We fly camera and mapping surveys from vans, often far from a workshop. We run the aircraft ourselves and pay for the repairs, and we want one type, a battery-powered quadcopter, for all our crews.

1. Carry a camera payload of up to 5 kg, within 180 x 180 mm in plan and 220 mm high. Our cameras hang from a plate with four M4 screws on a 20 x 60 mm pattern. Crews change cameras by hand, without tools.
2. Give the camera 12 V at 4 A, and trigger, exposure-mark, serial and CAN signals.
3. Hover for 27 minutes without payload on one charge. Our chargers serve 12-cell lithium polymer packs, 44.4 V nominal. The pack is changed by hand.
4. Weigh no more than 16 kg at take-off with full payload.
5. Start and land inside a circle of 1.8 m, with the rotors turning.
6. Pack for the van by hand, without tools. No packed piece may exceed 600 x 600 x 550 mm.
7. A damaged rotor drive must be exchanged in the field by hand. A drive of the wrong direction of rotation must not connect.
8. Work outdoors in dust and light rain.
9. Hold position by satellite, with flight sensors shielded from rotor vibration.
10. Have a motor stop from the ground, and one place where all power is disconnected by hand.
11. We expect 300 aircraft a year. This is a mid-priced working tool. Purchase price matters, but so does replacing only what broke.

Processes, materials and suppliers are for the designer to propose.

## Design

**Loads and rotor size**

At 16 kg each rotor lifts 16 x 9.81 / 4 = 39 N in hover. For gusts and hard manoeuvres I design the arms for twice that, 78 N. For landing I take 3 g with one skid touching first: 16 x 9.81 x 3 / 2 = 235 N on each of its two struts.

Hover time sets the rotor. My mass budget is 10.8 kg ready to fly without payload, or 26.5 N per rotor. A 575 mm rotor sweeps 0.26 m², so the ideal power is 26.5^1.5 / √(2 x 1.2 x 0.26) = 173 W, or 690 W for four. With 53% overall efficiency that is 1,300 W. A 16 Ah pack holds 710 Wh, and 0.45 h uses 585 Wh of it, which leaves a reserve of 18%.

A 457 mm rotor would need about 1,300 x 575 / 457 = 1,640 W and hover for only 21 minutes. A 686 mm rotor on a 1,100 mm wheelbase would save power, but it spans 1,786 mm of the 1,800 mm circle. I choose 575 mm on a 1,000 mm wheelbase. It spans 1,575 mm, with 132 mm between neighbouring tips.

**Getting it into the van**

Fixed arms make a square of 784 mm across the pods, which fails the packing limit. Hinged arms could fold alongside the body, but a broken drive would still have to be unscrewed and unwired. I therefore make the whole arm removable, with motor and controller in its pod. The propeller blades fold along it.

An aluminium socket sits between the centre plates. The arm's spigot slides 29.5 mm into it and seats on a cone, and an M40 x 1.5 sleeve with 12 mm of thread draws it home in eight turns. A blind-mating connector inside carries power and signal. One pin keys the arm upright. A second stands at 90° on anticlockwise arms and at 135° on clockwise ones. It stops a wrong arm 1 mm before its power contacts touch.

The arm is a bought carbon tube, 30 x 27 mm. At the end of its collar the lever is 326 - 51 = 275 mm, so the moment is 21 N m. Its section modulus of 912 mm³ gives 24 MPa. Even tripled at the index rivet's hole, that is 72 MPa, a modest stress for roll-wrapped carbon, which bears at least 300 MPa lengthwise.

**Body, battery and camera**

The socket passes 78 N x 380 mm = 30 N m into two plates 46 mm apart, about 640 N in the plane of each, or 160 N per M4 screw. On a hole of the thinner plate that is 160 / (4 x 2.5) = 16 MPa. Phenolic laminate bears about 100 MPa, so flat plates do this well. At 300 a year I rout them from phenolic laminate, 3 mm below and 2.5 mm above, because a change needs no tool. A moulded structural body would need tooling for the same strength.

The pack could sit on the deck, but every battery change would then open the electronics to rain. I hang it below, on an aluminium tray carried by six 90 mm posts. It rests on cushions in front of a 16 mm rear lip, and two straps hold it. The tray also carries the camera, so it works in bending. With 88 N at the middle of a 177 mm span the moment is 3.9 N m. Beside its windows 157 mm of 3 mm sheet remain, which gives at most 17 MPa for each g, since the load is in truth spread. At the 3 g of a hard landing that is 51 MPa, against a yield of about 160 MPa. Laminate would sag about ten times as much.

The camera's shoe slides into a T-slot rail. A sprung pin catches it and a thumb screw takes out the play. The shoe's underside is 256 mm above the ground.

**Rotor drive**

The motor drives the propeller directly, since an outrunner of 180 rpm per volt suits this speed and a gearbox would only add wear. At 16 kg the ideal power is 311 W per rotor. With a rotor efficiency of 0.6 and about 4,250 rpm, that takes 1.2 N m. The motor gives 1.3 N m continuously and 3 N m at peak. The continuous margin is about a tenth and rests on my estimates, so the winding's heat in hover at 16 kg has to be measured; if it is too hot, the stator must grow. The motor makes 0.053 N m per ampere, so hover takes about 22 A in the phases against the controller's 60 A.

Two 10 x 22 x 6 mm bearings carry a 10 mm shaft. A wave spring preloads them, and a screwed retainer under the lower one takes the thrust. The outer rings are pressed and the inner ones slide, because the unbalance turns with the shaft.

I estimate a blade's pull at 5,800 rpm at 1.6 kN, still to be tested. The eye's net section is (19 - 10) x 8 = 72 mm², so the mean stress is 22 MPa; at the edge of the bush I estimate 52 MPa. Damp glass-filled nylon breaks at about 100 MPa, so the eye's life under repeated starts isn't shown until blades have been spun for it. The pivot is a 6 mm shoulder screw. Its shoulder is let 2.3 mm into the hub and passes through the top plate, so the thread's neck takes no bending. With 1,200 blades of each hand a year, injection moulding in glass-filled nylon round a bronze bush pays.

**Standing on the ground**

Struts of 20 x 17 mm carbon tube lean out 23.5° to skids 504 mm apart, which leaves the camera room. At the bracket's mouth a hard landing gives 235 N x 131 mm = 31 N m. The modulus of 375 mm³ makes that 82 MPa, again far below the carbon's 300 MPa. The struts are pinched in milled brackets and tees, so a broken tube is replaced alone.

**Covers, sensors and wiring**

The canopy is vacuum-formed ABS. It lets satellite signals through, and 300 a year would not repay an injection mould this large. A foam gasket seals it, sealant closes the lower shell's rim and arm ports, and O-rings seal the arm spigots. The flight controller stands on four gel mounts. About 0.11 kg on 1 N/mm resonates near 15 Hz in heave, and I estimate just under 29 Hz in roll and pitch, against 58 Hz at 3,500 rpm.

The battery plugs in at the right-hand side. Two heavy leads run to a distribution board between the plates, and four plugs lead to the sockets. Leads inside each tube have 50 mm of slack, so a controller can be unplugged below its pod. Bought regulators supply 5 V for the avionics and 12 V at 5 A for the camera.

**Assembly and service**

The lower plate takes its shell, sockets, brackets and board. The upper plate closes it, and its hatch still lets the board out. Legs and the finished tray follow from below, then the arms, avionics, canopy, balanced propellers and battery.

**Check against the brief**

1. Camera: room met, with 256 mm of height, at least 200 mm of width and the aerials 112 mm ahead of centre. The mount is sized for 5 kg, but see item 4. Hand change met, as each camera keeps its own shoe; a shared one would have to be unscrewed with a tool. One shoe comes on the aircraft, and one for each further camera named in the order comes in its box.
2. Supply and signals: met, 12 V at 5 A and an eight-pin outlet.
3. Hover: 27 minutes at the 10.8 kg budget. My estimate piece by piece is 11.8 kg, which raises power to about 1,490 W and gives 24 minutes. Missed on that estimate; to be tested. The pack must lose 1.0 kg at the same 710 Wh; its price and peak current have to be worked out. Voltage and hand change met.
4. Take-off mass: 15.8 kg on the budget, 16.8 kg on the estimate. Missed unless weighing proves otherwise. At 16 kg the payload is then 4.2 kg. With the lighter pack the take-off mass is 15.8 kg, which the scales must confirm.
5. Circle: met for size, 1,575 mm. Landing within the 112 mm left all round is to be tested.
6. Packing: met. The body is about 544 x 506 x 501 mm and an arm 403 mm long, within 600 x 600 x 550 mm.
7. Exchange by hand and coding: met. On seats that were alike, a propeller of the wrong hand could still be screwed on. It would overturn the aircraft at take-off, so clockwise hubs and motors have their two screws 18 mm apart and the others 20 mm. The shaft's head centres the hub, so each hole of a wrong one stands 1 mm off its thread, and a screw has only 0.2 mm of play.
8. Dust and rain: to be tested. The motors are open to the air, and the pack lies open at the rear and at the windows of its walls. Water in the pack could cause a fire, so I buy it sealed and splash-proof to IPX4.
9. Satellite reception and damping: to be tested.
10. Stops: met. The radio cuts the throttle, and the main plug isolates everything.
11. Price: not costed. Arms, landing tubes, propellers and boards are replaced singly. An arm's tube is bonded into its end fitting and goes with it, so replacing only what broke is missed there. Is that acceptable, or is a clamped joint worth its mass, which has to be worked out?

Full current from all four motors, 240 A, is for seconds only. Held for minutes it would overheat the distribution board. The flight controller is therefore set to cut it back to 100 A after 3 s. Hover at 16 kg takes 1,300 x (16 / 10.8)^1.5 / 44.4 = 53 A, so the aircraft stays in the air. Whether the board stays cool enough at these settings has to be tested. The rotors' supply has no fuse beyond the pack's own short-circuit protection. I add none, because a blown fuse would stop a rotor in flight and the aircraft would fall.

The model below has neither the lighter pack nor a clamped tube joint. The pack and the tests of the current limit, the motor's heat and the blades hold up its release; the tube joint doesn't.

design.py (build123d, millimetres) builds the pieces and their assembly, and ends with product, the parts list, where each made piece names the folder of its shop programs. Part 1 of 3:

FILE: design.py
"""Four-rotor survey platform: 1000 mm wheelbase, detachable arms, folding propellers, fixed skids."""
import functools
import math

from build123d import *


# ---- Layout. The nose points to +y. An arm's own x runs outward along its tube.
WHEELBASE = 1000
ARM_ANGLES = (45, -45, -135, 135)  # front right, rear right, rear left, front left
HANDS = (1, -1, 1, -1)  # 1 turns anticlockwise, seen from above
HUB_ANGLES = (-42.5, 41.5, -42.5, 41.5)
BLADE_SETS = ((-1.2, 1.2), (1.2, -1.2), (1.2, -1.2), (-1.2, 1.2))
ARM_Z = 395
PITCH = {3: 0.5, 4: 0.7, 5: 0.8, 8: 1}  # of the tapped holes
CLEAR = {3: 3.4, 4: 4.5}  # clearance holes

# ---- Centre frame
OUTLINE = [(0, 175, 20), (38, 165.5, 100), (64, 155.5, 35), (134.5, 85, 15), (118, 0, 160), (134.5, -85, 15), (63, -156.5, 35), (32, -160, 100)]  # right half: x, y, corner radius
CORNER_R = (OUTLINE[3][0] + OUTLINE[3][1]) / math.sqrt(2)  # the four faces that the arms leave
TAIL_R = -OUTLINE[-1][1]
PLATE_GAP, LOWER_T, UPPER_T, LOWER_INSET = 46, 3, 2.5, 8
FLOOR_Z, DECK_Z = ARM_Z - PLATE_GAP / 2, ARM_Z + PLATE_GAP / 2 + UPPER_T  # top faces of the two plates
BELLY_Z = FLOOR_Z - LOWER_T
HATCH_W, WINDOW_R, WINDOW_D = 102, 68, 46  # the power board lifts out through the hatch; the windows pass the leads
END_SPACER = (35, 138)
SPACER_D, SPACER_TAP = 8, 12

# ---- Canopy and lower shell
CANOPY_WALL, SHELL_INSET, SKIRT_H, SKIRT_DRAFT = 2.2, 1, 14, 4
CANOPY_LEAN = [(30, 3), (47, 9), (64, 19), (81, 34)]  # height, and how far the side has leant in
ROOF = [  # y, crown height, ridge height, panel edge x and height, its step, shoulder crease x and height, haunch height
    (180, 21, 2, 68, 9, 1, 136, 0, -12), (137, 44, 2.5, 68, 31, 1.5, 136, 13, 0), (94, 59, 2.5, 67, 46, 5, 135, 20, 6),
    (51, 69, 2, 66, 57, 7, 128, 23, 10), (8, 75, 1.2, 65, 66, 7, 117, 30, 14), (-35, 78, 0.3, 64, 71, 7, 107, 38, 19),
    (-78, 77, 0.1, 62, 71, 7, 97, 43, 20), (-121, 67, 0.1, 60, 61, 7, 87, 39, 15), (-164, 32, 0.1, 57, 27, 5, 77, 14, -5)]
RIDGE_W, STEP_W, HAUNCH_STEP, ROOF_EDGE = 6, 6, (5, 7), 150
GASKET_W, GASKET_T, GASKET_SQUEEZE = 4, 3, 1
CANOPY_Z = DECK_Z + GASKET_T - GASKET_SQUEEZE
SKIRT_SCREW_H = 9  # above the canopy's rim
RUBBER_D, RUBBER_T, RUBBER_FITTED = 7, 1.5, 1.3  # washers inside the skirt take up the scatter of its wall
TAB_W, TAB_H, TAB_T, TAB_SCREWS, TAB_SINK = 34, 10, 5, 20, 2
ANGLE_T, ANGLE_W, ANGLE_BEND, ANGLE_FOOT, ANGLE_TOP = 2, 34, 3, 6, 4.5  # canopy brackets
CLINCH_HOLE = {3: 4.2, 4: 5.4}  # for self-clinching nuts
SHELL_WALL, SHELL_DRAFT, SHELL_EDGE, SHELL_PORT, SHELL_SEAM = 2.1, 3, 4, 41, 0.3
SHELL_OPENING = [(75, 129, 10), (124, 80, 10), (107, 0, 150), (124, -80, 10), (75, -129, 10)]

# ---- Arm joint. x = 0 at the socket's mouth; profiles are (x, diameter).
JOINT_R = 174
TUBE_D, TUBE_WALL, TUBE_L, TUBE_FROM = 30, 1.5, 280, 10
LOCK_M, LOCK_PITCH, LOCK_ENGAGED = 40, 1.5, 12  # thread M40 x 1.5
SOCKET_BACK, SOCKET_NECK, SOCKET_BAR, SOCKET_W, SOCKET_WAIST, WEB_T = -75, -33, 55, 32, 28, 10
SOCKET_SCREWS, SOCKET_SCREW_Y, SOCKET_TAP = (SOCKET_BACK + WEB_T / 2, SOCKET_NECK - WEB_T / 2), 11, 10
SPIGOT_D, SPIGOT_L, SPIGOT_PLAY, CONE_L, CONE_ANGLE = 30, 30, 0.08, 6, 20
CONE_RISE = 2 * math.tan(math.radians(CONE_ANGLE))
PLUG_D, PLUG_L, WAY_D = 22, 15, 18
KEY_X, KEY_D, KEY_L, KEY_HOLE, KEY_SLOT, KEY_SLOT_END = -22, 4, 8, 3.98, 4.1, -19  # the key enters before the contacts do
CODE_ANGLE, CODE_SLOT = {1: 90, -1: 135}, 4.5  # by the rotor's hand, a second pin stands so far round from the key: it stops an arm of the other hand short of the contacts
PLUG_RIB, PLUG_PIN_X = 0.8, -38  # the connector's halves are clocked: one by its rib in the key slot, the other by its groove on a third pin
ORING_X, ORING_GROOVE, ORING_ROOT = -13, 2.7, 26.8  # for an O-ring 26 x 2
COLLAR_D, COLLAR_END, FLANGE_D, FLANGE_X = 34, 51, 38, (1, 8)
SLEEVE_D, SLEEVE_X, SLEEVE_NOSE, SLEEVE_RELIEF = 44, (-18, 16), 37, 40.6
RIVET_X, RIVET_D, RIVET_HOLE, RIVET_HEAD = 38, 3.2, 3.3, 6.7
INDEX_X, INDEX_NOTCH = 52.5, 7  # a rivet on top of the tube, whose head lies in a notch of the collar
SOCKET_RELIEF = (-17, -13, 37.6)  # from, to, diameter; an O-ring 37 x 2 in it brakes the sleeve
SOCKET_OUTSIDE = [(0, 37.6), (-1.2, LOCK_M), (SOCKET_NECK, LOCK_M), (SOCKET_NECK, SOCKET_BAR), (SOCKET_BACK, SOCKET_BAR)]
SOCKET_INSIDE = [(0, SPIGOT_D + CONE_L * CONE_RISE), (-CONE_L, SPIGOT_D), (-SPIGOT_L, SPIGOT_D), (-SPIGOT_L, PLUG_D + 1), (-SPIGOT_L - 0.5, PLUG_D),
                 (-SPIGOT_L - PLUG_L, PLUG_D), (-SPIGOT_L - PLUG_L, WAY_D), (SOCKET_BACK + 1, WAY_D), (SOCKET_BACK, WAY_D + 2)]
SPIGOT_END = 0.5 - SPIGOT_L
FITTING_OUTSIDE = [(SPIGOT_END, SPIGOT_D - 1.6), (SPIGOT_END + 1.5, SPIGOT_D - SPIGOT_PLAY), (-CONE_L - SPIGOT_PLAY / CONE_RISE, SPIGOT_D - SPIGOT_PLAY),
                   (FLANGE_X[0], SPIGOT_D + (CONE_L + FLANGE_X[0]) * CONE_RISE), (FLANGE_X[0], FLANGE_D), (FLANGE_X[1], FLANGE_D), (FLANGE_X[1], COLLAR_D),
                   (COLLAR_END - 4, COLLAR_D), (COLLAR_END, TUBE_D + 2)]
FITTING_INSIDE = [(SPIGOT_END, PLUG_D + 1), (SPIGOT_END + 0.5, PLUG_D), (SPIGOT_END + PLUG_L, PLUG_D), (SPIGOT_END + PLUG_L, 20), (TUBE_FROM, 20),
                  (TUBE_FROM, TUBE_D + 0.1), (COLLAR_END - 0.4, TUBE_D + 0.1), (COLLAR_END, TUBE_D + 0.9)]
SLEEVE_OUTSIDE = [(SLEEVE_X[0], SLEEVE_D - 1), (SLEEVE_X[0] + 0.5, SLEEVE_D), (FLANGE_X[1], SLEEVE_D), (SLEEVE_X[1], SLEEVE_NOSE)]
SLEEVE_INSIDE = [(SLEEVE_X[0], SLEEVE_RELIEF + 1.2), (SLEEVE_X[0] + 1.5, SLEEVE_RELIEF), (-LOCK_ENGAGED, SLEEVE_RELIEF), (-LOCK_ENGAGED, LOCK_M), (0, LOCK_M), (0, SLEEVE_RELIEF),
                 (FLANGE_X[1], SLEEVE_RELIEF), (FLANGE_X[1], COLLAR_D + 0.4), (SLEEVE_X[1] - 0.4, COLLAR_D + 0.4), (SLEEVE_X[1], COLLAR_D + 1.2)]

# ---- Motor pod. Its origin is where the rotor's axis meets the tube's.
POD_D, POD_BLEND, POD_NECK, POD_END = 77, 50, 17, -48
POD_TOP, POD_BOTTOM, POD_WALL, POD_DECK, POD_BULKHEAD, POD_WAY = 18, -17, 1.8, 3, -30, 24
TUBE_END = JOINT_R + TUBE_FROM + TUBE_L - WHEELBASE / 2
EAR_X, EAR_Y, EAR_R, CLAMP_SPLIT, INNER_R = (-76, -56), 18, 3.3, 0.5, 3.2
CLAMP_END = EAR_X[0] - EAR_R
SADDLE_EDGE, SADDLE_FLAT, NOTCH_X, NOTCH_Z, TIP_PIN_X, SIGHT_X, SIGHT = 6, 6, -69, 11, -61, -52, (6.5, 14)
CAP_SEAT, CAP_W, CAP_DEPTH, CAP_CHAMFER = -8, 29.6, -17.5, 7.5
COVER_SCREWS = [(x, s * y) for x, y in ((-33, 19.5), (20, 28)) for s in (1, -1)]
COVER_BOSS, COVER_TAP, COVER_T, FIN_H, FIN_T, FIN_PITCH, FINS, SHORT_FIN = 7, 7, 2, 3.5, 1.5, 6, 8, 40
ESC_D, ESC_FLAT, BOARD_T, ESC_LIFT = 70, -28.5, 1.6, 3.8
ESC_PAD, ESC_PAD_R, ESC_PAD_X, PEDESTAL_H = (38, 37, 2), 2, 4, 2  # the pad lies on a pedestal between the connectors, whose solder joints stand in free air
ESC_SCREWS = [(x, s * y) for x, y in ((-22, 21.5), (8.5, 25.5)) for s in (1, -1)]
ESC_SUPPLY, ESC_PHASES, ESC_SIGNAL = Pos(-23.3, 0) * Rot(0, 0, 180), Pos(28.5, 0), (-22.5, -13)  # the three connectors
PHASE_WAY = tuple(Vector(28.5, 0).rotate(Axis.Z, 33))[:2]
GROMMET, MAIN_GROMMET, GROMMET_PANEL, GROMMET_LIP, GROMMET_FLANGE, GROMMET_RIM = (10, 7), (12, 8), 1.5, 2, 3, 4.4  # hole and bore; flange and seat are so much wider than the hole
DRAIN_X, DRAIN_D = -27.5, 2

# ---- Motor 6215, 24 slots, 28 poles. z = 0 on the pod's top face
BELL_D, BELL_ID, BELL_LOW, BELL_SEAM, BELL_ROOF, BELL_TOP, SEAT_D, SEAT_Z = 70, 66.8, 3.5, 28.5, 31.5, 33.5, 28, 36.5
STATOR_D, STATOR_L, STATOR_Z, STATOR_BORE, SLOTS, POLES, AIR_GAP, COIL_D, COIL_H = 62, 15, 8.5, 27, 24, 28, 0.4, (44, 59), 4
SHAFT_D, BEARING_D, BEARING_W, INNER_RING_D, BALL_D, TOWER_H = 10, 22, 6, 13.8, 3.2, 23.5  # bearings 6900
PRELOAD_D, PRELOAD_T = 13.6, 0.8  # a wave spring, as fitted, sets the two bearings against each other
BASE_D, BASE_T, BASE_PCD, SHAFT_WAY = 42, 7, 32, 19
BEARING_SEAT, JOURNAL = BEARING_D - 0.01, SHAFT_D - 0.01  # M6 and g5: the unbalance turns with the shaft, so the outer rings are pressed and the inner ones slide
BELL_SPIGOT = BELL_ID + 0.07  # the vents part it into eight fingers, which spring in the flux ring and keep their grip hot and cold
BELL_FOOT, BELL_RIM_ID, BELL_BOSS, VENTS, VENT_W = TOWER_H + PRELOAD_T, 62.5, ((13.4, 0), (SEAT_D, 29)), 8, 7
HEAD_D, HEAD_Z, SHAFT_TAP, RETAINER_D, RETAINER_T = 12, (34.5, 39), 9, 13.4, 2
BASE_OUTSIDE = [(0, BASE_D - 0.8), (0.4, BASE_D), (BASE_T, BASE_D), (BASE_T, STATOR_BORE + 1.8),
                (STATOR_Z, STATOR_BORE + 1.8), (STATOR_Z, STATOR_BORE - 0.05), (TOWER_H - 0.5, STATOR_BORE - 0.05), (TOWER_H, STATOR_BORE - 1.05)]
BASE_INSIDE = [(0, BEARING_D + 0.8), (0.4, BEARING_SEAT), (BEARING_W, BEARING_SEAT), (BEARING_W, SHAFT_WAY), (TOWER_H - BEARING_W, SHAFT_WAY),
               (TOWER_H - BEARING_W, BEARING_SEAT), (TOWER_H - 0.4, BEARING_SEAT), (TOWER_H, BEARING_D + 0.8)]
BELL_OUTSIDE = [(BELL_FOOT, BELL_SPIGOT - 0.6), (BELL_FOOT + 0.3, BELL_SPIGOT), (BELL_SEAM, BELL_SPIGOT), (BELL_SEAM, BELL_D), (BELL_TOP - 1.5, BELL_D), (BELL_TOP, BELL_D - 3),
                (BELL_TOP, SEAT_D + 3), (BELL_TOP + 1.5, SEAT_D), (SEAT_Z, SEAT_D)]
BELL_INSIDE = [(BELL_FOOT, SHAFT_D), (HEAD_Z[0] - 0.5, SHAFT_D), (HEAD_Z[0], SHAFT_D + 1), (HEAD_Z[0], HEAD_D + 0.5), (SEAT_Z, HEAD_D + 0.5)]
SHAFT_OUTSIDE = [(0, SHAFT_D - 1), (0.5, JOURNAL), (BELL_FOOT + 0.2, JOURNAL), (BELL_FOOT + 0.7, SHAFT_D + 0.03), (HEAD_Z[0], SHAFT_D + 0.03),
                 (HEAD_Z[0], HEAD_D - 0.05), (HEAD_Z[1] - 0.5, HEAD_D - 0.05), (HEAD_Z[1], HEAD_D - 1.05)]
RING_OUTSIDE = [(BELL_LOW, BELL_D - 0.6), (BELL_LOW + 0.3, BELL_D), (BELL_SEAM, BELL_D)]
RING_INSIDE = [(BELL_LOW, BELL_ID + 0.6), (BELL_LOW + 0.3, BELL_ID), (BELL_SEAM - 0.3, BELL_ID), (BELL_SEAM, BELL_ID + 0.6)]

# ---- Folding propeller, 575 x 8.5 inch pitch
PIVOT_R, HUB_D, LOBE_D, HUB_BORE = 23, 26, 14, 5
HUB_SCREWS = {1: 20, -1: 18}  # by the rotor's hand: the holes of a wrong propeller stand 1 off the threads
PIVOT_D, PIVOT_L, PIVOT_M, PIVOT_THREAD, PIVOT_NECK = 6, 16, 5, 9.5, (3.86, 2.4)  # shoulder screw ISO 7379
HUB_T, HUB_PLATE_T, ROOT_T, ROOT_W, EYE_T, BUSH_D = 12, 4, 4.8, 19, 8, 10  # a blade pulls 1.6 kN at 5800 rpm: 52 MPa at the edge of its bush
WASHER_D, WASHER_T, WAVE_T, WAVE_GAP = 12, 0.5, 0.5, 0.7  # a wave washer grips the eye between two friction washers
HUB_CORE = EYE_T + 2 * WASHER_T + WAVE_GAP
PIVOT_SINK = PIVOT_L - HUB_CORE - HUB_PLATE_T  # the ground shoulder is let into the hub, so that the thread's neck takes no bending
BLADE = [  # radius, leading edge, trailing edge, angle, thickness, edge thickness
    (33, 9.5, -9.5, 0, 5, ROOT_T), (43.5, 13, -16, 6.5, 4.9, 3), (54, 14.5, -24.6, 14, 4.7, 1.6), (64.5, 14.6, -32, 19, 4.5, 1.1), (75, 14.5, -34.4, 20.5, 4.4, 1),
    (128, 13.8, -27.8, 15, 3.7, 0.9), (181, 13.2, -20.8, 10.8, 3, 0.9), (234, 12.5, -14, 8.3, 2.4, 0.9), (287.5, 11.4, -8.2, 6.8, 1.9, 0.9)]
WIDEST = 4  # the row at which the blade is widest
FOLD = 90 + math.degrees(math.acos((HUB_D + ROOT_W) / 2 / PIVOT_R))  # the root's flank meets the hub's core

# ---- Landing gear
SKID_X, SKID_L, LEG_D, LEG_WALL, STRUT_L, PAD_D, PAD_L, PAD_FROM = 252, 500, 20, 1.5, 358, 40, 165, 87
LEAN = 23.5
SKID_Z, PAD_BORE = PAD_D / 2, LEG_D - 0.5
SKID_BORE = LEG_D - 0.08  # a tee is sprung over the skid, so that it grips it before it closes on the strut
TEE_D, TEE_L, TEE_H, TEE_FLAT, TEE_SEAT, TEE_EAR, TEE_SCREW_Y, TEE_SCREW_Z, SLIT = 25, 39, 42, 13, 12.5, 12, 15.5, (18, 36), 1.5
LEG_L = (BELLY_Z - SKID_Z) / math.cos(math.radians(LEAN))
HIP_X = SKID_X - LEG_L * math.sin(math.radians(LEAN))  # where a strut's axis meets the lower plate
HIP_L, HIP_W, HIP_ROUND, HIP_T, HIP_WING, HIP_FILLET = 52, 26, 22, 5, 5.5, 4.5
HIP_BORE = HIP_L - (LEG_L - TEE_SEAT - STRUT_L)
LUG_OUT, LUG_W, LUG_SCREW, LUG_SINK, SAW_D, SAW_AT = 25, 20, (19, 6.5), 4, 50, (33, 16)


def on_diagonal(x, y):
    """A point of the front right arm joint, in the frame."""
    return (JOINT_R + x - y) / math.sqrt(2), (JOINT_R + x + y) / math.sqrt(2)


def four(x, y):
    return [(x, y), (x, -y), (-x, -y), (-x, y)]


HIP_INNER, HIP_OUTER, CORNER_POST = on_diagonal(SOCKET_SCREWS[0], -SOCKET_SCREW_Y), on_diagonal(SOCKET_SCREWS[1], -SOCKET_SCREW_Y), on_diagonal(SOCKET_SCREWS[1], SOCKET_SCREW_Y)
STRUT_Y = HIP_INNER[1]
HIP_SPACER = (HIP_OUTER[0], 2 * STRUT_Y - HIP_OUTER[1])
HIP_HOLES = [(x - HIP_X, y - STRUT_Y) for x, y in (HIP_OUTER, HIP_INNER, HIP_SPACER)]
SOCKET_HOLES = [p for x in SOCKET_SCREWS for s in (1, -1) for p in four(*on_diagonal(x, s * SOCKET_SCREW_Y))]
SPACERS = four(*HIP_SPACER) + four(*END_SPACER)
POSTS = four(*CORNER_POST) + [(CORNER_POST[0], 0), (-CORNER_POST[0], 0)]

# ---- Battery compartment and payload mount
POST_D, POST_L, POST_FLATS, POST_GRIP, STUD_L = 10, 90, 8, (4, 13), 20
TRAY_Z, TRAY_T, TRAY_X, TRAY_Y, TRAY_WINDOW = BELLY_Z - POST_L, 3, 96, (-112, 127), (64, 32, 68)
TRAY_CORNER, LIP_Y, LIP_W, LIP_H, LIP_BEND, LIP_RELIEF = 12, -97, 140, 16, 3, 4  # the pack is lifted over the tray's rear lip, and strapped down behind it
WALL_T, SIDE_X, SIDE_L, STOP_Y, STOP_L, WALL_RIM = 2, 80.5, 196, 96, 156, 16
TENON_L, TENON_H, TENON_RELIEF, SIDE_FEET, SIDE_HEADS, STOP_TENONS, SIDE_RELIEF = 14, 2.8, 2.2, 86, 24, 45, (42, 11)
WALL_PLAY, MORTISE_W = 0.4, 2.5  # the walls are bonded into the tray and have play in the lower plate, so that the posts alone carry it
BATTERY, BATTERY_R, CUSHION, CUSHION_R, CUSHION_X = (152, 190, 66), 6, (30, 180, 6), 5, 52
STRAP_Y, STRAP_W, STRAP_T, STRAP_LAP, BUCKLE = 60, 20, 1.5, 130, (12, 24, 3)  # each strap is drawn back through its buckle, and closes under the tray
RAIL_W, RAIL_L, RAIL_H, RAIL_ROOF, RAIL_SCREWS, RAIL_BOSS = 56, 90, 17.5, 5.5, (24, 36), (35.5, 16)
TSLOT_W, TSLOT_H, TSLOT_MOUTH, SHOE_PLAY, SHOE_L, SHOE_H, SHOE_HOLES, SHOE_WINDOW = 40, 8, 30, 0.1, 76, 14, (10, 30), (16, 44)
CATCH_Z, CATCH_TRAVEL, CATCH_HOLE, SHOE_RAMP = -RAIL_ROOF - TSLOT_H / 2, 4, 4.5, (4.5, 10)
ENTRY_FLARE, ENTRY_ANGLE, THUMB_Y, THUMB_L = 2, 30, 14, 16  # the slot's lead-in; a thumb screw clamps the shoe against the slot's far wall
RAIL_Z = TRAY_Z - TRAY_T

PDB_W, PDB_SCREWS, PDB_LIFT, XT60_R, XT60_PITCH, XT60_HOLE = 96, four(42, 42), 8, 42, 7.2, 4.5
PDB_MAIN, MAIN_HOLE, PDB_TAPS, PDB_SENSE = [(41, 8), (41, -8)], 5.8, [(0, 41), (-41, 0)], (0, -41)
PDB_Z = FLOOR_Z + PDB_LIFT
MAIN_Y, MAIN_PITCH, MAIN_BODY, MAIN_TOP, MAIN_WAY_X = -20, 18, (15, 38, 26), 324, 98
HOLDER_X, HOLDER_EAR, HOLDER_BEND = 111.5, 12, 2
HOLDER_Z, SOLE_W, SOLE_TOE, SOLE_SCREW = BELLY_Z - HIP_T, 24, 7, (90, MAIN_Y)  # the holder hangs from two strut brackets, and its sole is screwed to the tray
MAIN_SCREWS = [(MAIN_Y + s * 12, MAIN_TOP - MAIN_BODY[2] / 2) for s in (1, -1)]
MAIN_WAYS, FRONT_WAYS = [(MAIN_WAY_X, MAIN_Y + s * MAIN_PITCH / 2) for s in (1, -1)], [(28, 116), (-28, 116)]  # grommets in the lower plate
AERIALS, AERIAL_HOLE = [(80, 117), (-80, 117)], 6.5  # they hang from the tray's front corners, below the pack
BUTTON_AT, BUTTON_HOLE = (0, -114), 12.2
BUTTON_M, BUTTON_THREAD, BUTTON_DEPTH, BUTTON_TAB, BUTTON_HEAD, BUTTON_D, BUTTON_TRAVEL = 12, 12, 18, 5, (14, 1.5), 9, 1.5
OUTLET_D, OUTLET_TAIL, OUTLET_CUP, OUTLET_FLANGE, OUTLET_MATE, OUTLET_CORE, OUTLET_DEEP = 16, 15, 4, (20, 4), 12, 8.4, 9
OUTLETS = [(-14, 113), (-42, 113)]  # the payload's supply, and its signals
SUPPLY_PINS, SIGNAL_PINS = (1, four(1.945, 1.945)), (0.8, [(0, 0), *[tuple(p.position)[:2] for p in PolarLocations(2.75, 7, -90)]])  # diameter and places, M12 A
DAMPER_R, DAMPER_D, DAMPER_WAIST, DAMPER_H, AVIONICS_T = 60, 15, 10, 15, 2.5
DAMPERS = [(DAMPER_R, 0), (0, -DAMPER_R), (-DAMPER_R, 0), (0, DAMPER_R)]
AUTOPILOT, GNSS, GNSS_Y, MAST_X = (44, 84, 16), (50, 14), -86, 31
RADIO, RADIO_AT, REGULATOR, REGULATOR_AT = (46, 28, 13), (0, 126), (22, 44, 12), (-88, 0)
FINNED, FINNED_AT, FINNED_FINS, FINNED_PITCH, FINNED_TAP = (56, 26, 14), (34, 113), (36, 1.5, 6), 4.5, 9  # the payload regulator sheds its 5 W into the tray and the open air
FINNED_SCREWS, FINNED_PORT = [(20, 0), (-20, 0)], 23.5

LOW, HIGH = (Align.CENTER, Align.CENTER, Align.MIN), (Align.CENTER, Align.CENTER, Align.MAX)


# ======== Sketch and feature helpers
def rounded(corners):
    """A face through corners (x, y, radius), each rounded."""
    arcs = []
    for a, b, c in zip(corners[-1:] + corners, corners, corners[1:] + corners[:1]):
        p = Vector(b[:2])
        u, v = (Vector(a[:2]) - p).normalized(), (Vector(c[:2]) - p).normalized()
        half = math.radians(u.get_angle(v)) / 2
        arcs.append((p + u * b[2] / math.tan(half), p + (u + v).normalized() * (b[2] / math.sin(half) - b[2]), p + v * b[2] / math.tan(half)))
    edges = [e for arc, after in zip(arcs, arcs[1:] + arcs[:1]) for e in (Edge.make_three_point_arc(*arc), Edge.make_line(arc[2], after[0]))]
    face = Face(Wire(edges))
    return face if face.normal_at().Z > 0 else -face


def both_sides(half):
    return half + [(-x, *rest) for x, *rest in half[::-1] if x]


def plan(inset=0.0, z=0.0):
    """The body's outline, set in all round, at a height."""
    corners, moved = both_sides(OUTLINE), []
    for a, b, c in zip(corners[-1:] + corners, corners, corners[1:] + corners[:1]):
        u, v = (Vector(b[:2]) - Vector(a[:2])).normalized(), (Vector(c[:2]) - Vector(b[:2])).normalized()
        p = Vector(b[:2]) + Vector(u.Y + v.Y, -u.X - v.X) * (inset / (1 + u.dot(v)))
        moved.append((p.X, p.Y, b[2] * (1 - inset / CORNER_R)))
    return rounded(moved).moved(Pos(0, 0, z))


def polygon(points):
    face = Face(Wire.make_polygon(points))
    return face if face.normal_at().Z > 0 else -face


def half_section(outside, inside=None, along="z"):
    """The half section of a turned piece, from its profiles (place along the axis, diameter)."""
    points = outside + (inside or [(outside[0][0], 0), (outside[-1][0], 0)])[::-1]
    return Face(Wire.make_polygon([(d / 2, 0, at) if along == "z" else (at, d / 2, 0) for at, d in points]))


def drill_depth(d, depth):
    return depth + 3 * PITCH[d]


def tapped(d, depth):
    """A blind tapped hole along -z with its tap drill's point."""
    core, deep = d - PITCH[d], drill_depth(d, depth)
    return Solid.revolve(half_section([(0, d), (-depth, d), (-depth, core), (-deep, core), (-deep - 0.3 * core, 0)], [(0, 0)]), 360, Axis.Z)


def frame_at(origin, x_dir, z_dir):
    return Plane(origin, x_dir, z_dir).location


def down(x, y, z):
    """A place whose z points down."""
    return frame_at((x, y, z), (1, 0, 0), (0, 0, -1))


# ======== Canopy and shell
def roof_section(k, wall):
    """The roof across row k: ridge, middle panel, step, side facet, step, haunch."""
    def points(y, crown, ridge, xp, zp, step, xs, zs, ze):
        xh, zh = xs + HAUNCH_STEP[0], zs - HAUNCH_STEP[1]
        knots = [(0, crown), (RIDGE_W, crown - ridge), ((RIDGE_W + xp) / 2, (crown - ridge + zp) / 2 + 1.5), (xp, zp), (xp + STEP_W, zp - step),
                 ((xp + STEP_W + xs) / 2, (zp - step + zs) / 2 + 3), (xs, zs), (xh, zh), ((xh + ROOF_EDGE) / 2, (zh + ze) / 2 + 1), (ROOF_EDGE, ze)]
        return [Vector(x, y, z) for x, z in knots]

    right, fore, aft = (points(*ROOF[i]) for i in (k, max(k - 1, 0), min(k + 1, len(ROOF) - 1)))
    flip = lambda p: Vector(-p.X, p.Y, p.Z)
    chain, inward = [flip(right[1]), *right, right[-1] * 2 - right[-2]], []
    for a, b, c, f, r in zip(chain, right, chain[2:], fore, aft):
        u, v = (b - a).normalized(), (c - b).normalized()
        way = Vector(u.Z + v.Z, 0, -u.X - v.X) / (1 + u.dot(v))
        inward.append(b + way * wall * math.hypot(1, (f - r).dot(way.normalized()) / (f - r).Y))
    edges = []
    for p in (inward, [flip(q) for q in inward]):
        foot = Vector(p[9].X, p[9].Y, -30)
        edges += [Edge.make_line(*p[:2]), Edge.make_three_point_arc(*p[1:4]), Edge.make_line(*p[3:5]), Edge.make_three_point_arc(*p[4:7]),
                  Edge.make_line(*p[6:8]), Edge.make_three_point_arc(*p[7:]), Edge.make_line(p[9], foot)]
    return Face(Wire(edges + [Edge.make_line(foot, flip(foot))]))


@functools.cache
def canopy_body(wall=0.0):
    """The canopy as a solid, or with a wall the room inside it. z = 0 at its rim."""
    slope, rings = math.tan(math.radians(SKIRT_DRAFT)), [(SKIRT_H, 0), *CANOPY_LEAN]
    leans = [slope] + [(b[1] - a[1]) / (b[0] - a[0]) for a, b in zip(rings, rings[2:] + rings[-1:])]
    with BuildPart() as roof:
        loft([roof_section(k, wall) for k in range(len(ROOF))])
    with BuildPart() as body:
        loft([plan(SHELL_INSET + SKIRT_H * slope + inset + wall * math.hypot(1, lean), z) for (z, inset), lean in zip(rings, leans)])
        loft([plan(SHELL_INSET + z * slope + wall * math.hypot(1, slope), z) for z in (-4 * bool(wall), SKIRT_H)], ruled=True)
        add(roof.part, mode=Mode.INTERSECT)
    return body.part


def skirt_seat(angle, reach, along=0.0):
    """A place on the outside of the canopy's skirt: z points out, y up."""
    tilt = math.radians(SKIRT_DRAFT)
    return Rot(0, 0, angle) * frame_at((reach - SHELL_INSET - SKIRT_SCREW_H * math.tan(tilt), along, SKIRT_SCREW_H), (0, 1, 0), (math.cos(tilt), 0, math.sin(tilt)))


CANOPY_SEATS = [skirt_seat(a, CORNER_R) for a in ARM_ANGLES]
TAB_SEATS = [skirt_seat(-90, TAIL_R, s * TAB_SCREWS / 2) for s in (1, -1)]


def make_canopy():
    outside, room = canopy_body(), canopy_body(CANOPY_WALL)
    with BuildPart() as canopy:
        add(outside)
        add(room, mode=Mode.SUBTRACT)
        with Locations(*CANOPY_SEATS, *TAB_SEATS):
            Cylinder(CLEAR[3] / 2, 8, mode=Mode.SUBTRACT)
    return canopy.part


def make_canopy_tab():
    with BuildPart() as tab:
        with BuildSketch():
            RectangleRounded(TAB_W, TAB_H, 3)
        extrude(amount=TAB_T)
        fillet(tab.faces().sort_by(Axis.Z)[-1].edges(), 1.2)
        with Locations((TAB_SCREWS / 2, 0, TAB_T), (-TAB_SCREWS / 2, 0, TAB_T)):
            CounterBoreHole(CLEAR[3] / 2, 3.1, TAB_SINK)
    return tab.part


def make_canopy_gasket():
    with BuildPart() as gasket:
        with BuildSketch():
            add(plan())
            add(plan(GASKET_W), mode=Mode.SUBTRACT)
        extrude(amount=GASKET_T)
    return gasket.part


def bent_strip(foot, leg, angle, radius, t):
    """The section of a bent strip: its foot lies on y = 0 and ends at x = 0, where the bend begins."""
    at = lambda r, a: Vector(r * math.sin(math.radians(a)), radius + t - r * math.cos(math.radians(a)))
    on = Vector(math.cos(math.radians(angle)), math.sin(math.radians(angle))) * leg
    outer, inner = ([at(r, a) for a in (0, angle / 2, angle)] for r in (radius + t, radius))
    sides = [Wire.make_polygon(p, close=False) for p in ([outer[2], outer[2] + on, inner[2] + on, inner[2]], [inner[0], (-foot, t), (-foot, 0), outer[0]])]
    return Face(Wire([Edge.make_three_point_arc(*outer), Edge.make_three_point_arc(*inner), *sides[0].edges(), *sides[1].edges()]))


ANGLE_SEAT = Pos(0, 0, CANOPY_Z - DECK_Z) * skirt_seat(0, CORNER_R) * Pos(0, 0, -CANOPY_WALL - RUBBER_FITTED)  # behind the skirt's washer, from the deck
ANGLE_TURN = 90 + SKIRT_DRAFT
ANGLE_LEG = (ANGLE_SEAT.position.Z - (ANGLE_BEND + ANGLE_T) * (1 - math.cos(math.radians(ANGLE_TURN)))) / math.sin(math.radians(ANGLE_TURN))  # from the bend to the nut
ANGLE_X = ANGLE_SEAT.position.X - (ANGLE_BEND + ANGLE_T) * math.sin(math.radians(ANGLE_TURN)) - ANGLE_LEG * math.cos(math.radians(ANGLE_TURN))  # where the bend begins
ANGLE_HOLE_X = JOINT_R + SOCKET_SCREWS[1] - ANGLE_X


def make_canopy_bracket():
    with BuildPart() as bracket:
        with BuildSketch(Plane.XZ):
            add(bent_strip(ANGLE_FOOT - ANGLE_HOLE_X, ANGLE_LEG + ANGLE_TOP, ANGLE_TURN, ANGLE_BEND, ANGLE_T))
        extrude(amount=ANGLE_W / 2, both=True)
        fillet([e for e in bracket.edges().filter_by(GeomType.LINE) if abs(e.length - ANGLE_T) < 0.01 and (e.center().X < ANGLE_HOLE_X or e.center().Z > ANGLE_SEAT.position.Z)], 2)
        with Locations((ANGLE_HOLE_X, SOCKET_SCREW_Y), (ANGLE_HOLE_X, -SOCKET_SCREW_Y)):
            Hole(CLEAR[4] / 2)
        with Locations(Pos(-ANGLE_X) * ANGLE_SEAT):
            Cylinder(CLINCH_HOLE[3] / 2, 3 * ANGLE_T, mode=Mode.SUBTRACT)
    return bracket.part


@functools.cache
def shell_body(wall=0.0):
    """The lower shell as a solid, or with a wall the room inside it. z = 0 under the upper plate."""
    slope = math.tan(math.radians(SHELL_DRAFT))
    with BuildPart() as body:
        loft([plan(SHELL_INSET + wall * math.hypot(1, slope) - z * slope, z) for z in (wall - SHELL_WALL - LOWER_T - PLATE_GAP, 4 if wall else -SHELL_SEAM)], ruled=True)
        fillet(body.faces().sort_by(Axis.Z)[0].edges(), SHELL_EDGE - wall)
    return body.part


def make_lower_shell():
    outside, room = shell_body(), shell_body(SHELL_WALL)
    with BuildPart() as shell:
        add(outside)
        add(room, mode=Mode.SUBTRACT)
        extrude(rounded(both_sides(SHELL_OPENING)), -2 * PLATE_GAP, mode=Mode.SUBTRACT)
        with Locations(*[Rot(0, 0, a) * Pos(CORNER_R, 0, -PLATE_GAP / 2) * Rot(0, 90, 0) for a in ARM_ANGLES]):
            Cylinder(SHELL_PORT / 2, 16, mode=Mode.SUBTRACT)
        with Locations(*[(x, y, -PLATE_GAP - LOWER_T) for x, y in four(*END_SPACER)]):
            Cylinder(CLEAR[4] / 2, 8, mode=Mode.SUBTRACT)
    return shell.part


def make_rim_sealant():  # with that of the ports it keeps the rain out of the shell, whose floor drains
    with BuildPart() as bead:
        with BuildSketch():
            add(plan(SHELL_INSET))
            add(plan(SHELL_INSET + SHELL_WALL), mode=Mode.SUBTRACT)
        extrude(amount=-SHELL_SEAM)
    return bead.part


def make_port_sealant():
    return ring(LOCK_M, SHELL_PORT, 4, -2)


def mortises(along_x, along_y):
    return [Pos(x, y) * Rot(0, 0, turn) for places, turn in ((along_x, 0), (along_y, 90)) for x, y in places]


def make_upper_plate():
    with BuildPart() as plate:
        with BuildSketch():
            add(plan())
            Rectangle(HATCH_W, HATCH_W, mode=Mode.SUBTRACT)
            with PolarLocations(WINDOW_R, 4, ARM_ANGLES[0]):
                Circle(WINDOW_D / 2, mode=Mode.SUBTRACT)
        extrude(amount=UPPER_T)
        with Locations(*SOCKET_HOLES, *SPACERS, *DAMPERS, (MAST_X, GNSS_Y), (-MAST_X, GNSS_Y)):
            Hole(CLEAR[4] / 2)
    return plate.part


def make_lower_plate():
    with BuildPart() as plate:
        with BuildSketch():
            add(plan(LOWER_INSET))
            with Locations(*mortises([(STOP_TENONS, STOP_Y), (-STOP_TENONS, STOP_Y)], four(SIDE_X, SIDE_HEADS))):
                SlotCenterToCenter(TENON_L + 0.2, MORTISE_W, mode=Mode.SUBTRACT)
        extrude(amount=LOWER_T)
        for d, places in ((CLEAR[4], SOCKET_HOLES + SPACERS + POSTS[4:]), (CLEAR[3], PDB_SCREWS), (BUTTON_HOLE, [BUTTON_AT])):
            with Locations(*places):
                Hole(d / 2)
        for (d, _), places in ((MAIN_GROMMET, MAIN_WAYS), (GROMMET, FRONT_WAYS)):
            with Locations(*[(x, y, LOWER_T) for x, y in places]):
                CounterBoreHole(d / 2, (d + GROMMET_RIM) / 2, LOWER_T - GROMMET_PANEL)
    return plate.part


def compartment_wall(length, feet, heads, windows, relief=None):
    """A wall between tray and lower plate, with tenons into both; y = 0 on the tray."""
    with BuildPart() as wall:
        with BuildSketch():
            RectangleRounded(length, POST_L - WALL_PLAY, 2, align=(Align.CENTER, Align.MIN))
            for x, y in [(s * x, y) for x, y in ((feet, 0), (heads, POST_L - WALL_PLAY / 2)) for s in (1, -1)]:
                with Locations((x, y)):
                    RectangleRounded(TENON_L, 2 * TENON_H, 0.6)
                with Locations(*[(x + s * (TENON_L + TENON_RELIEF) / 2, y) for s in (1, -1)]):  # the cutter's relief beside each tenon
                    SlotCenterToCenter(1, TENON_RELIEF, rotation=90, mode=Mode.SUBTRACT)
            top = POST_L - WALL_RIM - (relief[1] if relief else 0) / 2
            pitch = (length - WALL_RIM) / windows
            with Locations((0, (WALL_RIM + top) / 2)), GridLocations(pitch, 1, windows, 1):
                RectangleRounded(pitch - WALL_RIM, top - WALL_RIM, 10, mode=Mode.SUBTRACT)
            if relief:  # clears the strut brackets
                with Locations((STRUT_Y, POST_L), (-STRUT_Y, POST_L)):
                    RectangleRounded(relief[0], 2 * relief[1], 5, mode=Mode.SUBTRACT)
        extrude(amount=WALL_T)
    return wall.part


def make_battery_side():
    return compartment_wall(SIDE_L, SIDE_FEET, SIDE_HEADS, 3, SIDE_RELIEF)


def make_battery_stop():
    return compartment_wall(STOP_L, STOP_TENONS, STOP_TENONS, 2)


def make_avionics_tray():
    tip = DAMPER_R + 10 * math.sqrt(2)
    with BuildPart() as tray:
        extrude(rounded([(tip, 0, 10), (0, tip, 10), (-tip, 0, 10), (0, -tip, 10)]), AVIONICS_T)
        with Locations(*DAMPERS):
            Hole(CLEAR[4] / 2)
    return tray.part


def make_mast_plate():
    with BuildPart() as plate:
        with BuildSketch():
            RectangleRounded(2 * MAST_X + 14, GNSS[0] - 10, 14)
        extrude(amount=AVIONICS_T)
        with Locations((MAST_X, 0), (-MAST_X, 0)):
            Hole(CLEAR[4] / 2)
    return plate.part


# ======== Spacers and posts
SPACER_OUTSIDE = [(0, SPACER_D - 0.6), (0.3, SPACER_D), (PLATE_GAP - 0.3, SPACER_D), (PLATE_GAP, SPACER_D - 0.6)]
POST_OUTSIDE = [(0, POST_D - 0.6), (0.3, POST_D), (POST_L - 0.3, POST_D), (POST_L, POST_D - 0.6)]


def make_frame_spacer():
    with BuildPart() as spacer:
        revolve(half_section(SPACER_OUTSIDE), Axis.Z)
        with Locations(Pos(0, 0, PLATE_GAP), down(0, 0, 0)):
            add(tapped(4, SPACER_TAP), mode=Mode.SUBTRACT)
    return spacer.part


def groove(start, end, root, along="z"):
    return half_section([(start, 100), (end, 100)], [(start, root), (end, root)], along)


def make_battery_post():
    with BuildPart() as post:
        revolve(half_section(POST_OUTSIDE), Axis.Z)
        with Locations(Pos(0, 0, POST_L), down(0, 0, 0)):
            add(tapped(4, SOCKET_TAP), mode=Mode.SUBTRACT)
        with Locations(*[(s * POST_FLATS, 0, POST_L - POST_GRIP[1]) for s in (1, -1)]):  # spanner flats
            Box(POST_FLATS, POST_D, POST_GRIP[1] - POST_GRIP[0], align=LOW, mode=Mode.SUBTRACT)
    return post.part


# ======== Arm joint
def key_places(hand):
    """The outer ends of the key, the coding pin and the connector's pin; z points out of the socket."""
    return [Rot(angle, 0, 0) * Pos(x, 0, out / 2) for angle, x, out in ((0, KEY_X, LOCK_M), (CODE_ANGLE[hand], KEY_X, LOCK_M), (90, PLUG_PIN_X, SOCKET_W))]


def arm_socket(hand):
    with BuildPart() as socket:
        revolve(half_section(SOCKET_OUTSIDE, SOCKET_INSIDE, "x"), Axis.X)
        revolve(groove(SOCKET_BACK + WEB_T, SOCKET_NECK - WEB_T, SOCKET_WAIST, "x"), Axis.X, mode=Mode.SUBTRACT)
        revolve(groove(*SOCKET_RELIEF, "x"), Axis.X, mode=Mode.SUBTRACT)
        with BuildSketch(Plane.YZ.offset(SOCKET_BACK)):  # the two webs stand between the plates
            Circle(SOCKET_BAR)
            Rectangle(SOCKET_W, PLATE_GAP, mode=Mode.SUBTRACT)
        extrude(amount=SOCKET_NECK - SOCKET_BACK, mode=Mode.SUBTRACT)
        for x in SOCKET_SCREWS:
            with Locations(*[side(x, s * SOCKET_SCREW_Y, z) for s in (1, -1) for side, z in ((Pos, PLATE_GAP / 2), (down, -PLATE_GAP / 2))]):
                add(tapped(4, SOCKET_TAP), mode=Mode.SUBTRACT)
        with Locations(*key_places(hand)):
            Cylinder(KEY_HOLE / 2, KEY_L, align=HIGH, mode=Mode.SUBTRACT)
    return socket.part


def make_arm_socket_ccw():
    return arm_socket(1)


def make_arm_socket_cw():
    return arm_socket(-1)


def arm_fitting(hand):
    with BuildPart() as fitting:
        revolve(half_section(FITTING_OUTSIDE, FITTING_INSIDE, "x"), Axis.X)
        revolve(groove(ORING_X - ORING_GROOVE / 2, ORING_X + ORING_GROOVE / 2, ORING_ROOT, "x"), Axis.X, mode=Mode.SUBTRACT)
        for angle, width in ((0, KEY_SLOT), (CODE_ANGLE[hand], CODE_SLOT)):  # the key slot holds the motor upright
            with Locations(Rot(angle, 0, 0) * Pos(KEY_SLOT_END, 0, 0)):
                Box(SPIGOT_L, width, SPIGOT_D, align=(Align.MAX, Align.CENTER, Align.MIN), mode=Mode.SUBTRACT)
        with Locations((RIVET_X, 0, 0)):
            Cylinder(RIVET_HOLE / 2, COLLAR_D, align=HIGH, mode=Mode.SUBTRACT)
        with Locations((INDEX_X, 0, 0)):
            Cylinder(INDEX_NOTCH / 2, COLLAR_D, align=LOW, mode=Mode.SUBTRACT)
    return fitting.part


def make_arm_fitting_ccw():
    return arm_fitting(1)


def make_arm_fitting_cw():
    return arm_fitting(-1)


def make_lock_sleeve():
    with BuildPart() as sleeve:
        revolve(half_section(SLEEVE_OUTSIDE, SLEEVE_INSIDE, "x"), Axis.X)
    return sleeve.part


def carbon_tube(d, wall, length):
    with BuildPart() as tube:
        Cylinder(d / 2, length, align=LOW)
        Hole(d / 2 - wall)
    return tube.part


def make_arm_tube():
    plain = carbon_tube(TUBE_D, TUBE_WALL, TUBE_L)
    with BuildPart() as tube:
        add(plain, rotation=(0, 90, 0))
        with Locations(Pos(TUBE_L + TIP_PIN_X - TUBE_END), Pos(INDEX_X - TUBE_FROM), down(RIVET_X - TUBE_FROM, 0, 0)):  # for the pin screw and the rivets
            Cylinder(RIVET_HOLE / 2, TUBE_D, align=LOW, mode=Mode.SUBTRACT)
    return tube.part


# ======== Motor pod
def pod_outline(end):
    """The teardrop round the motor, running into the neck and cut off at x = end."""
    r = POD_D / 2
    centre = Vector(-math.sqrt((r + POD_BLEND) ** 2 - (POD_NECK + POD_BLEND) ** 2), POD_NECK + POD_BLEND)
    with BuildSketch() as outline:
        with BuildLine():
            blend = RadiusArc((centre.X, POD_NECK), centre * (r / (r + POD_BLEND)), -POD_BLEND)
            RadiusArc(blend @ 1, (r, 0), r)
            Polyline((centre.X, POD_NECK), (CLAMP_END, POD_NECK), (CLAMP_END, 0))
            mirror(about=Plane.XZ)
        make_face()
        with Locations((end, 0)):
            Rectangle(POD_D, POD_D, align=(Align.MAX, Align.CENTER), mode=Mode.SUBTRACT)
    return outline.sketch


EARS = [(x, s * EAR_Y) for x in EAR_X for s in (1, -1)]


def with_ears(outline):
    with BuildSketch() as eared:
        add(outline)
        with Locations(*EARS):
            Circle(EAR_R)
        with Locations((EAR_X[0], 0)):
            Rectangle(EAR_R, 2 * EAR_Y, align=(Align.MAX, Align.CENTER))
        fillet([v for v in eared.vertices() if EAR_X[0] < v.X < EAR_X[1] + EAR_R + 0.1 and abs(v.Y) < EAR_Y + 1 and any(abs(math.dist((v.X, v.Y), e) - EAR_R) < 0.01 for e in EARS)], INNER_R)
    return eared.sketch


def pod_room():
    """The controller's room, clear of the two outer cover screws."""
    with BuildSketch() as room:
        Circle(POD_D / 2 - POD_WALL)
        with Locations((POD_BULKHEAD, 0)):
            Rectangle(POD_D, POD_D, align=(Align.MAX, Align.CENTER), mode=Mode.SUBTRACT)
        with Locations(*COVER_SCREWS[2:]):
            Circle(COVER_BOSS / 2, mode=Mode.SUBTRACT)
        fillet([v for v in room.vertices() if abs(v.Y) > 1 and abs(math.hypot(v.X, v.Y) - POD_D / 2 + POD_WALL) < 0.01], 5.5)
    return room.sketch


MOTOR_SCREWS = four(BASE_PCD / 2 / math.sqrt(2), BASE_PCD / 2 / math.sqrt(2))
SADDLE = both_sides([(SADDLE_FLAT, POD_TOP), (EAR_Y + EAR_R, SADDLE_EDGE), (EAR_Y + EAR_R, CLAMP_SPLIT)])


def make_motor_mount():
    outline, room = with_ears(pod_outline(EAR_X[0])), pod_room()
    with BuildPart() as mount:
        with BuildSketch(Plane.XY.offset(POD_BOTTOM)):
            add(outline)
        extrude(amount=POD_TOP - POD_BOTTOM)
        with BuildSketch(Plane.YZ.offset(POD_END)):  # only the saddle runs on along the tube
            Rectangle(POD_D, POD_D)
            add(polygon(SADDLE), mode=Mode.SUBTRACT)
        extrude(amount=CLAMP_END - POD_END, mode=Mode.SUBTRACT)
        with Locations((NOTCH_X, 0, NOTCH_Z)):
            Box(POD_D, POD_D, POD_D, align=(Align.MAX, Align.CENTER, Align.MIN), mode=Mode.SUBTRACT)
        with BuildSketch(Plane.XY.offset(POD_BOTTOM)):
            add(room)
        extrude(amount=POD_TOP - POD_DECK - POD_BOTTOM, mode=Mode.SUBTRACT)
        revolve(half_section([(CLAMP_END, TUBE_D), (TUBE_END, TUBE_D), (TUBE_END, POD_WAY), (POD_BULKHEAD + 1, POD_WAY)], along="x"), Axis.X, mode=Mode.SUBTRACT)
        with BuildSketch():
            with Locations((SIGHT_X, 0)):  # shows that the tube is home
                SlotOverall(SIGHT[1], SIGHT[0], rotation=90)
            with Locations((TIP_PIN_X, 0), *EARS):  # M3
                Circle(1.5)
            Circle(SHAFT_WAY / 2)
            with Locations(*MOTOR_SCREWS):
                Circle(CLEAR[4] / 2)
        extrude(amount=POD_TOP, mode=Mode.SUBTRACT)
        with Locations((*PHASE_WAY, POD_TOP)):
            CounterBoreHole(GROMMET[0] / 2, (GROMMET[0] + GROMMET_RIM) / 2, POD_DECK - GROMMET_PANEL, POD_DECK)
        with Locations(*[down(x, y, POD_BOTTOM) for x, y in COVER_SCREWS]):
            add(tapped(3, COVER_TAP), mode=Mode.SUBTRACT)
    return mount.part


def make_clamp_cap():
    with BuildSketch() as bar:
        with Locations((EAR_X[0], 0)):
            Rectangle(POD_END - CLAMP_SPLIT - EAR_X[0], 2 * POD_NECK, align=(Align.MIN, Align.CENTER))
    outline = with_ears(bar.sketch)
    section = both_sides([(POD_D, -CLAMP_SPLIT), (POD_D, CAP_SEAT), (CAP_W / 2, CAP_SEAT), (CAP_W / 2, CAP_DEPTH + CAP_CHAMFER), (CAP_W / 2 - CAP_CHAMFER, CAP_DEPTH)])
    with BuildPart() as cap:
        with BuildSketch():
            add(outline)
        extrude(amount=CAP_DEPTH)
        with BuildSketch(Plane.YZ):
            add(polygon(section))
            Circle(TUBE_D / 2, mode=Mode.SUBTRACT)
        extrude(amount=CLAMP_END, mode=Mode.INTERSECT)
        with Locations(*EARS):
            Hole(CLEAR[3] / 2)
    return cap.part


def make_controller_cover():
    outline = pod_outline(POD_END)
    with BuildPart() as cover:
        with BuildSketch():
            add(outline)
        extrude(amount=-COVER_T)
        with BuildSketch(Plane.XY.offset(-COVER_T)):
            with GridLocations(1, FIN_PITCH, 1, FINS - 2):
                Rectangle(2 * POD_D, FIN_T)
            with GridLocations(1, FIN_PITCH * (FINS - 1), 1, 2):
                Rectangle(SHORT_FIN, FIN_T)
            add(outline, mode=Mode.INTERSECT)
        extrude(amount=-FIN_H)
        with BuildSketch():
            with Locations((ESC_PAD_X, 0)):
                RectangleRounded(*ESC_PAD[:2], ESC_PAD_R)
        extrude(amount=PEDESTAL_H)
        with Locations(*ESC_SCREWS):
            Cylinder(COVER_BOSS / 2 - 0.5, ESC_LIFT, align=LOW)
            Hole(1.5)  # M3
        with Locations(*COVER_SCREWS):
            Hole(CLEAR[3] / 2)
        with Locations((DRAIN_X, 0)):  # drains and vents the controller's room
            Hole(DRAIN_D / 2)
    return cover.part


def pole_places(place, poles):
    """The pins of a power connector, from its keyed end."""
    return [tuple((place * Pos(0, XT60_PITCH * (k - (poles - 1) / 2))).position)[:2] for k in range(poles)]

def make_speed_controller():
    with BuildPart() as board:
        with BuildSketch():
            Circle(ESC_D / 2)
            with Locations((ESC_FLAT, 0)):
                Rectangle(ESC_D, ESC_D, align=(Align.MAX, Align.CENTER), mode=Mode.SUBTRACT)
            for x, y in COVER_SCREWS[2:]:
                with Locations(Rot(0, 0, math.degrees(math.atan2(y, x))) * Pos(math.hypot(x, y) - COVER_BOSS / 2 - 1)):
                    Rectangle(ESC_D, ESC_D, align=(Align.MIN, Align.CENTER), mode=Mode.SUBTRACT)
        extrude(amount=BOARD_T)
        for d, places in ((3.2, ESC_SCREWS), (XT60_HOLE, pole_places(ESC_SUPPLY, 2) + pole_places(ESC_PHASES, 3))):
            with Locations(*places):
                Hole(d / 2)
    return board.part


def slab(length, width, height, radius):
    with BuildPart() as block:
        with BuildSketch():
            RectangleRounded(length, width, radius)
        extrude(amount=height)
    return block.part


def make_thermal_pad():
    return slab(*ESC_PAD, ESC_PAD_R)


# ======== Motor
def turned(outside, inside=None):
    with BuildPart() as piece:
        revolve(half_section(outside, inside), Axis.Z)
    return piece.part


def ring(bore, outside, height, z=0.0):
    return turned([(z, outside), (z + height, outside)], [(z, bore), (z + height, bore)])


def make_motor_base():
    with BuildPart() as base:
        revolve(half_section(BASE_OUTSIDE, BASE_INSIDE), Axis.Z)
        with Locations(*MOTOR_SCREWS):
            Cylinder(2, BASE_T, align=LOW, mode=Mode.SUBTRACT)  # M4
    return base.part


def make_bearing_outer_ring():  # with its seals
    plain = ring(INNER_RING_D + 0.6, BEARING_D, BEARING_W)
    with BuildPart() as outer:
        add(plain)
        with Locations((0, 0, BEARING_W / 2)):
            Torus((SHAFT_D + BEARING_D) / 4, BALL_D / 2 + 0.05, mode=Mode.SUBTRACT)
    return outer.part


def make_bearing_inner_ring():  # with its row of balls, as one solid
    plain = ring(SHAFT_D, INNER_RING_D, BEARING_W)
    with BuildPart() as inner:
        add(plain)
        with Locations((0, 0, BEARING_W / 2)):
            Torus((SHAFT_D + BEARING_D) / 4, BALL_D / 2)
    return inner.part


def bell_cap(hand):
    with BuildPart() as cap:
        revolve(half_section(BELL_OUTSIDE, BELL_INSIDE), Axis.Z)
        (boss, _), (web, web_z) = BELL_BOSS
        revolve(polygon([(boss / 2, BELL_FOOT), (BELL_RIM_ID / 2, BELL_FOOT), (BELL_RIM_ID / 2, BELL_ROOF), (web / 2, BELL_ROOF), (web / 2, web_z), (boss / 2, web_z)]).moved(Rot(90, 0, 0)), Axis.Z, mode=Mode.SUBTRACT)
        with Locations((0, 0, BELL_ROOF)), PolarLocations(BELL_D / 2, VENTS):  # the rim throws the cooling air out
            Box(12, VENT_W, BELL_ROOF - BELL_FOOT, align=HIGH, mode=Mode.SUBTRACT)
        with Locations(*HUB_HOLES[hand]):
            Hole(1.5)  # M3
    return cap.part


def make_bell_cap_ccw():
    return bell_cap(1)


def make_bell_cap_cw():
    return bell_cap(-1)


def make_flux_ring():
    return turned(RING_OUTSIDE, RING_INSIDE)


def make_motor_shaft():
    with BuildPart() as shaft:
        revolve(half_section(SHAFT_OUTSIDE), Axis.Z)
        with Locations(down(0, 0, 0)):
            add(tapped(4, SHAFT_TAP), mode=Mode.SUBTRACT)
    return shaft.part


def make_shaft_retainer():
    return ring(CLEAR[4], RETAINER_D, RETAINER_T)


def make_stator_stack():  # with the copper in its slots, as one solid
    with BuildPart() as stack:
        with BuildSketch():
            Circle(STATOR_D / 2)
            Circle(STATOR_BORE / 2, mode=Mode.SUBTRACT)
            with PolarLocations(STATOR_D / 2, SLOTS):  # slot mouths
                Rectangle(3, 1.6, mode=Mode.SUBTRACT)
            with PolarLocations((STATOR_BORE + COIL_D[0]) / 4, 12):
                Circle(2.4, mode=Mode.SUBTRACT)
        extrude(amount=STATOR_L)
    return stack.part


def make_stator_coils():  # the end turns on one face of the stack
    with BuildPart() as coils:
        revolve(half_section([(0, COIL_D[1]), (COIL_H - 1.2, COIL_D[1]), (COIL_H, COIL_D[1] - 2.4)], [(0, COIL_D[0]), (COIL_H - 1.2, COIL_D[0]), (COIL_H, COIL_D[0] + 2.4)]), Axis.Z)
        with Locations((0, 0, 1)), PolarLocations(sum(COIL_D) / 4, SLOTS):
            Box(10, 0.9, COIL_H, align=LOW, mode=Mode.SUBTRACT)
    return coils.part


def make_magnet_ring():
    with BuildPart() as magnets:
        with BuildSketch():
            Circle(BELL_ID / 2 - 0.025)
            Circle(STATOR_D / 2 + AIR_GAP, mode=Mode.SUBTRACT)
            with PolarLocations(STATOR_D / 2 + AIR_GAP, POLES):
                Rectangle(3, 1, mode=Mode.SUBTRACT)
        extrude(amount=STATOR_L + 2 * (BELL_FOOT - STATOR_Z - STATOR_L))
    return magnets.part


def hub_outline():
    with BuildSketch() as outline:
        Circle(HUB_D / 2)
        SlotCenterToCenter(2 * PIVOT_R, LOBE_D)
        fillet([v for v in outline.vertices() if abs(v.X) < HUB_D / 2 and abs(abs(v.Y) - LOBE_D / 2) < 0.01], 8)
    return outline.sketch


PIVOTS, HUB_HOLES = [(PIVOT_R, 0), (-PIVOT_R, 0)], {hand: [(apart / 2, 0), (-apart / 2, 0)] for hand, apart in HUB_SCREWS.items()}


def propeller_hub(hand):
    outline = hub_outline()
    with BuildPart() as hub:
        extrude(outline, HUB_T)
        Cylinder(HUB_D / 2, HUB_T + HUB_CORE, align=LOW)
        for d, places in ((CLEAR[3], HUB_HOLES[hand]), (HEAD_D, [(0, 0)])):  # the bore centres on the shaft's head
            with Locations(*places):
                Hole(d / 2)
        with Locations(*[(x, y, HUB_T) for x, y in PIVOTS]):
            CounterBoreHole(PIVOT_M / 2, PIVOT_D / 2, PIVOT_SINK, HUB_T)  # M5, under a seat for the shoulder
    return hub.part


def make_propeller_hub_ccw():
    return propeller_hub(1)


def make_propeller_hub_cw():
    return propeller_hub(-1)


def hub_plate(hand):
    outline = hub_outline()
    with BuildPart() as plate:
        extrude(outline, HUB_PLATE_T)
        for d, places in ((PIVOT_D, PIVOTS), (CLEAR[3], HUB_HOLES[hand]), (HUB_BORE, [(0, 0)])):
            with Locations(*places):
                Hole(d / 2)
    return plate.part


def make_hub_plate_ccw():
    return hub_plate(1)


def make_hub_plate_cw():
    return hub_plate(-1)


def blade_section(r, lead, trail, angle, thick, edge, hand):
    """An aerofoil at radius r, thickest a third behind its leading edge, its belly nearly flat."""
    slope, rise = math.tan(math.radians(angle)), ((0, 0), (0.08, 0.56), (0.3, 1), (0.65, 0.68), (1, 0))
    at = lambda f, lift: Vector(r - PIVOT_R, hand * (lead + f * (trail - lead)), (lead + f * (trail - lead)) * slope + lift)
    back, belly = ([at(f, s * (edge / 2 + share * h * (thick - edge))) for f, h in rise] for s, share in ((1, 0.85), (-1, 0.15)))
    curve = lambda points: Edge.make_spline(points, parameters=[math.sqrt(f) * 0.4 + f * 0.6 for f, _ in rise])
    return Face(Wire([curve(back), Edge.make_line(back[-1], belly[-1]), curve(belly), Edge.make_line(belly[0], back[0])]))


def blade(hand):
    """Its origin is the pivot, in the middle of the root."""
    root_l = BLADE[0][0] - PIVOT_R
    with BuildPart() as piece:
        for rows in (BLADE[:WIDEST + 1], BLADE[WIDEST:]):
            loft([blade_section(*row, hand) for row in rows])
        with BuildSketch():
            Circle(ROOT_W / 2)
            Rectangle(root_l, ROOT_W, align=(Align.MIN, Align.CENTER))
        extrude(amount=ROOT_T / 2, both=True)
        Cylinder(ROOT_W / 2, EYE_T)
        Hole(BUSH_D / 2)
    return piece.part


def make_blade_bush():  # moulded into the blade's eye
    return ring(PIVOT_D + 0.02, BUSH_D, EYE_T, -EYE_T / 2)


def make_blade_ccw():
    return blade(1)


def make_blade_cw():
    with BuildPart() as piece:
        add(mirror(blade(1), Plane.XZ, mode=Mode.PRIVATE))
    return piece.part


# ======== Landing gear
HIP_MOUTH = Rot(0, -LEAN, 0) * down(0, 0, -HIP_L)  # the bracket's mouth: z points down the strut, x outward
LUG_SEAT = HIP_MOUTH * Pos(LUG_SCREW[0], 0, -LUG_SCREW[1])
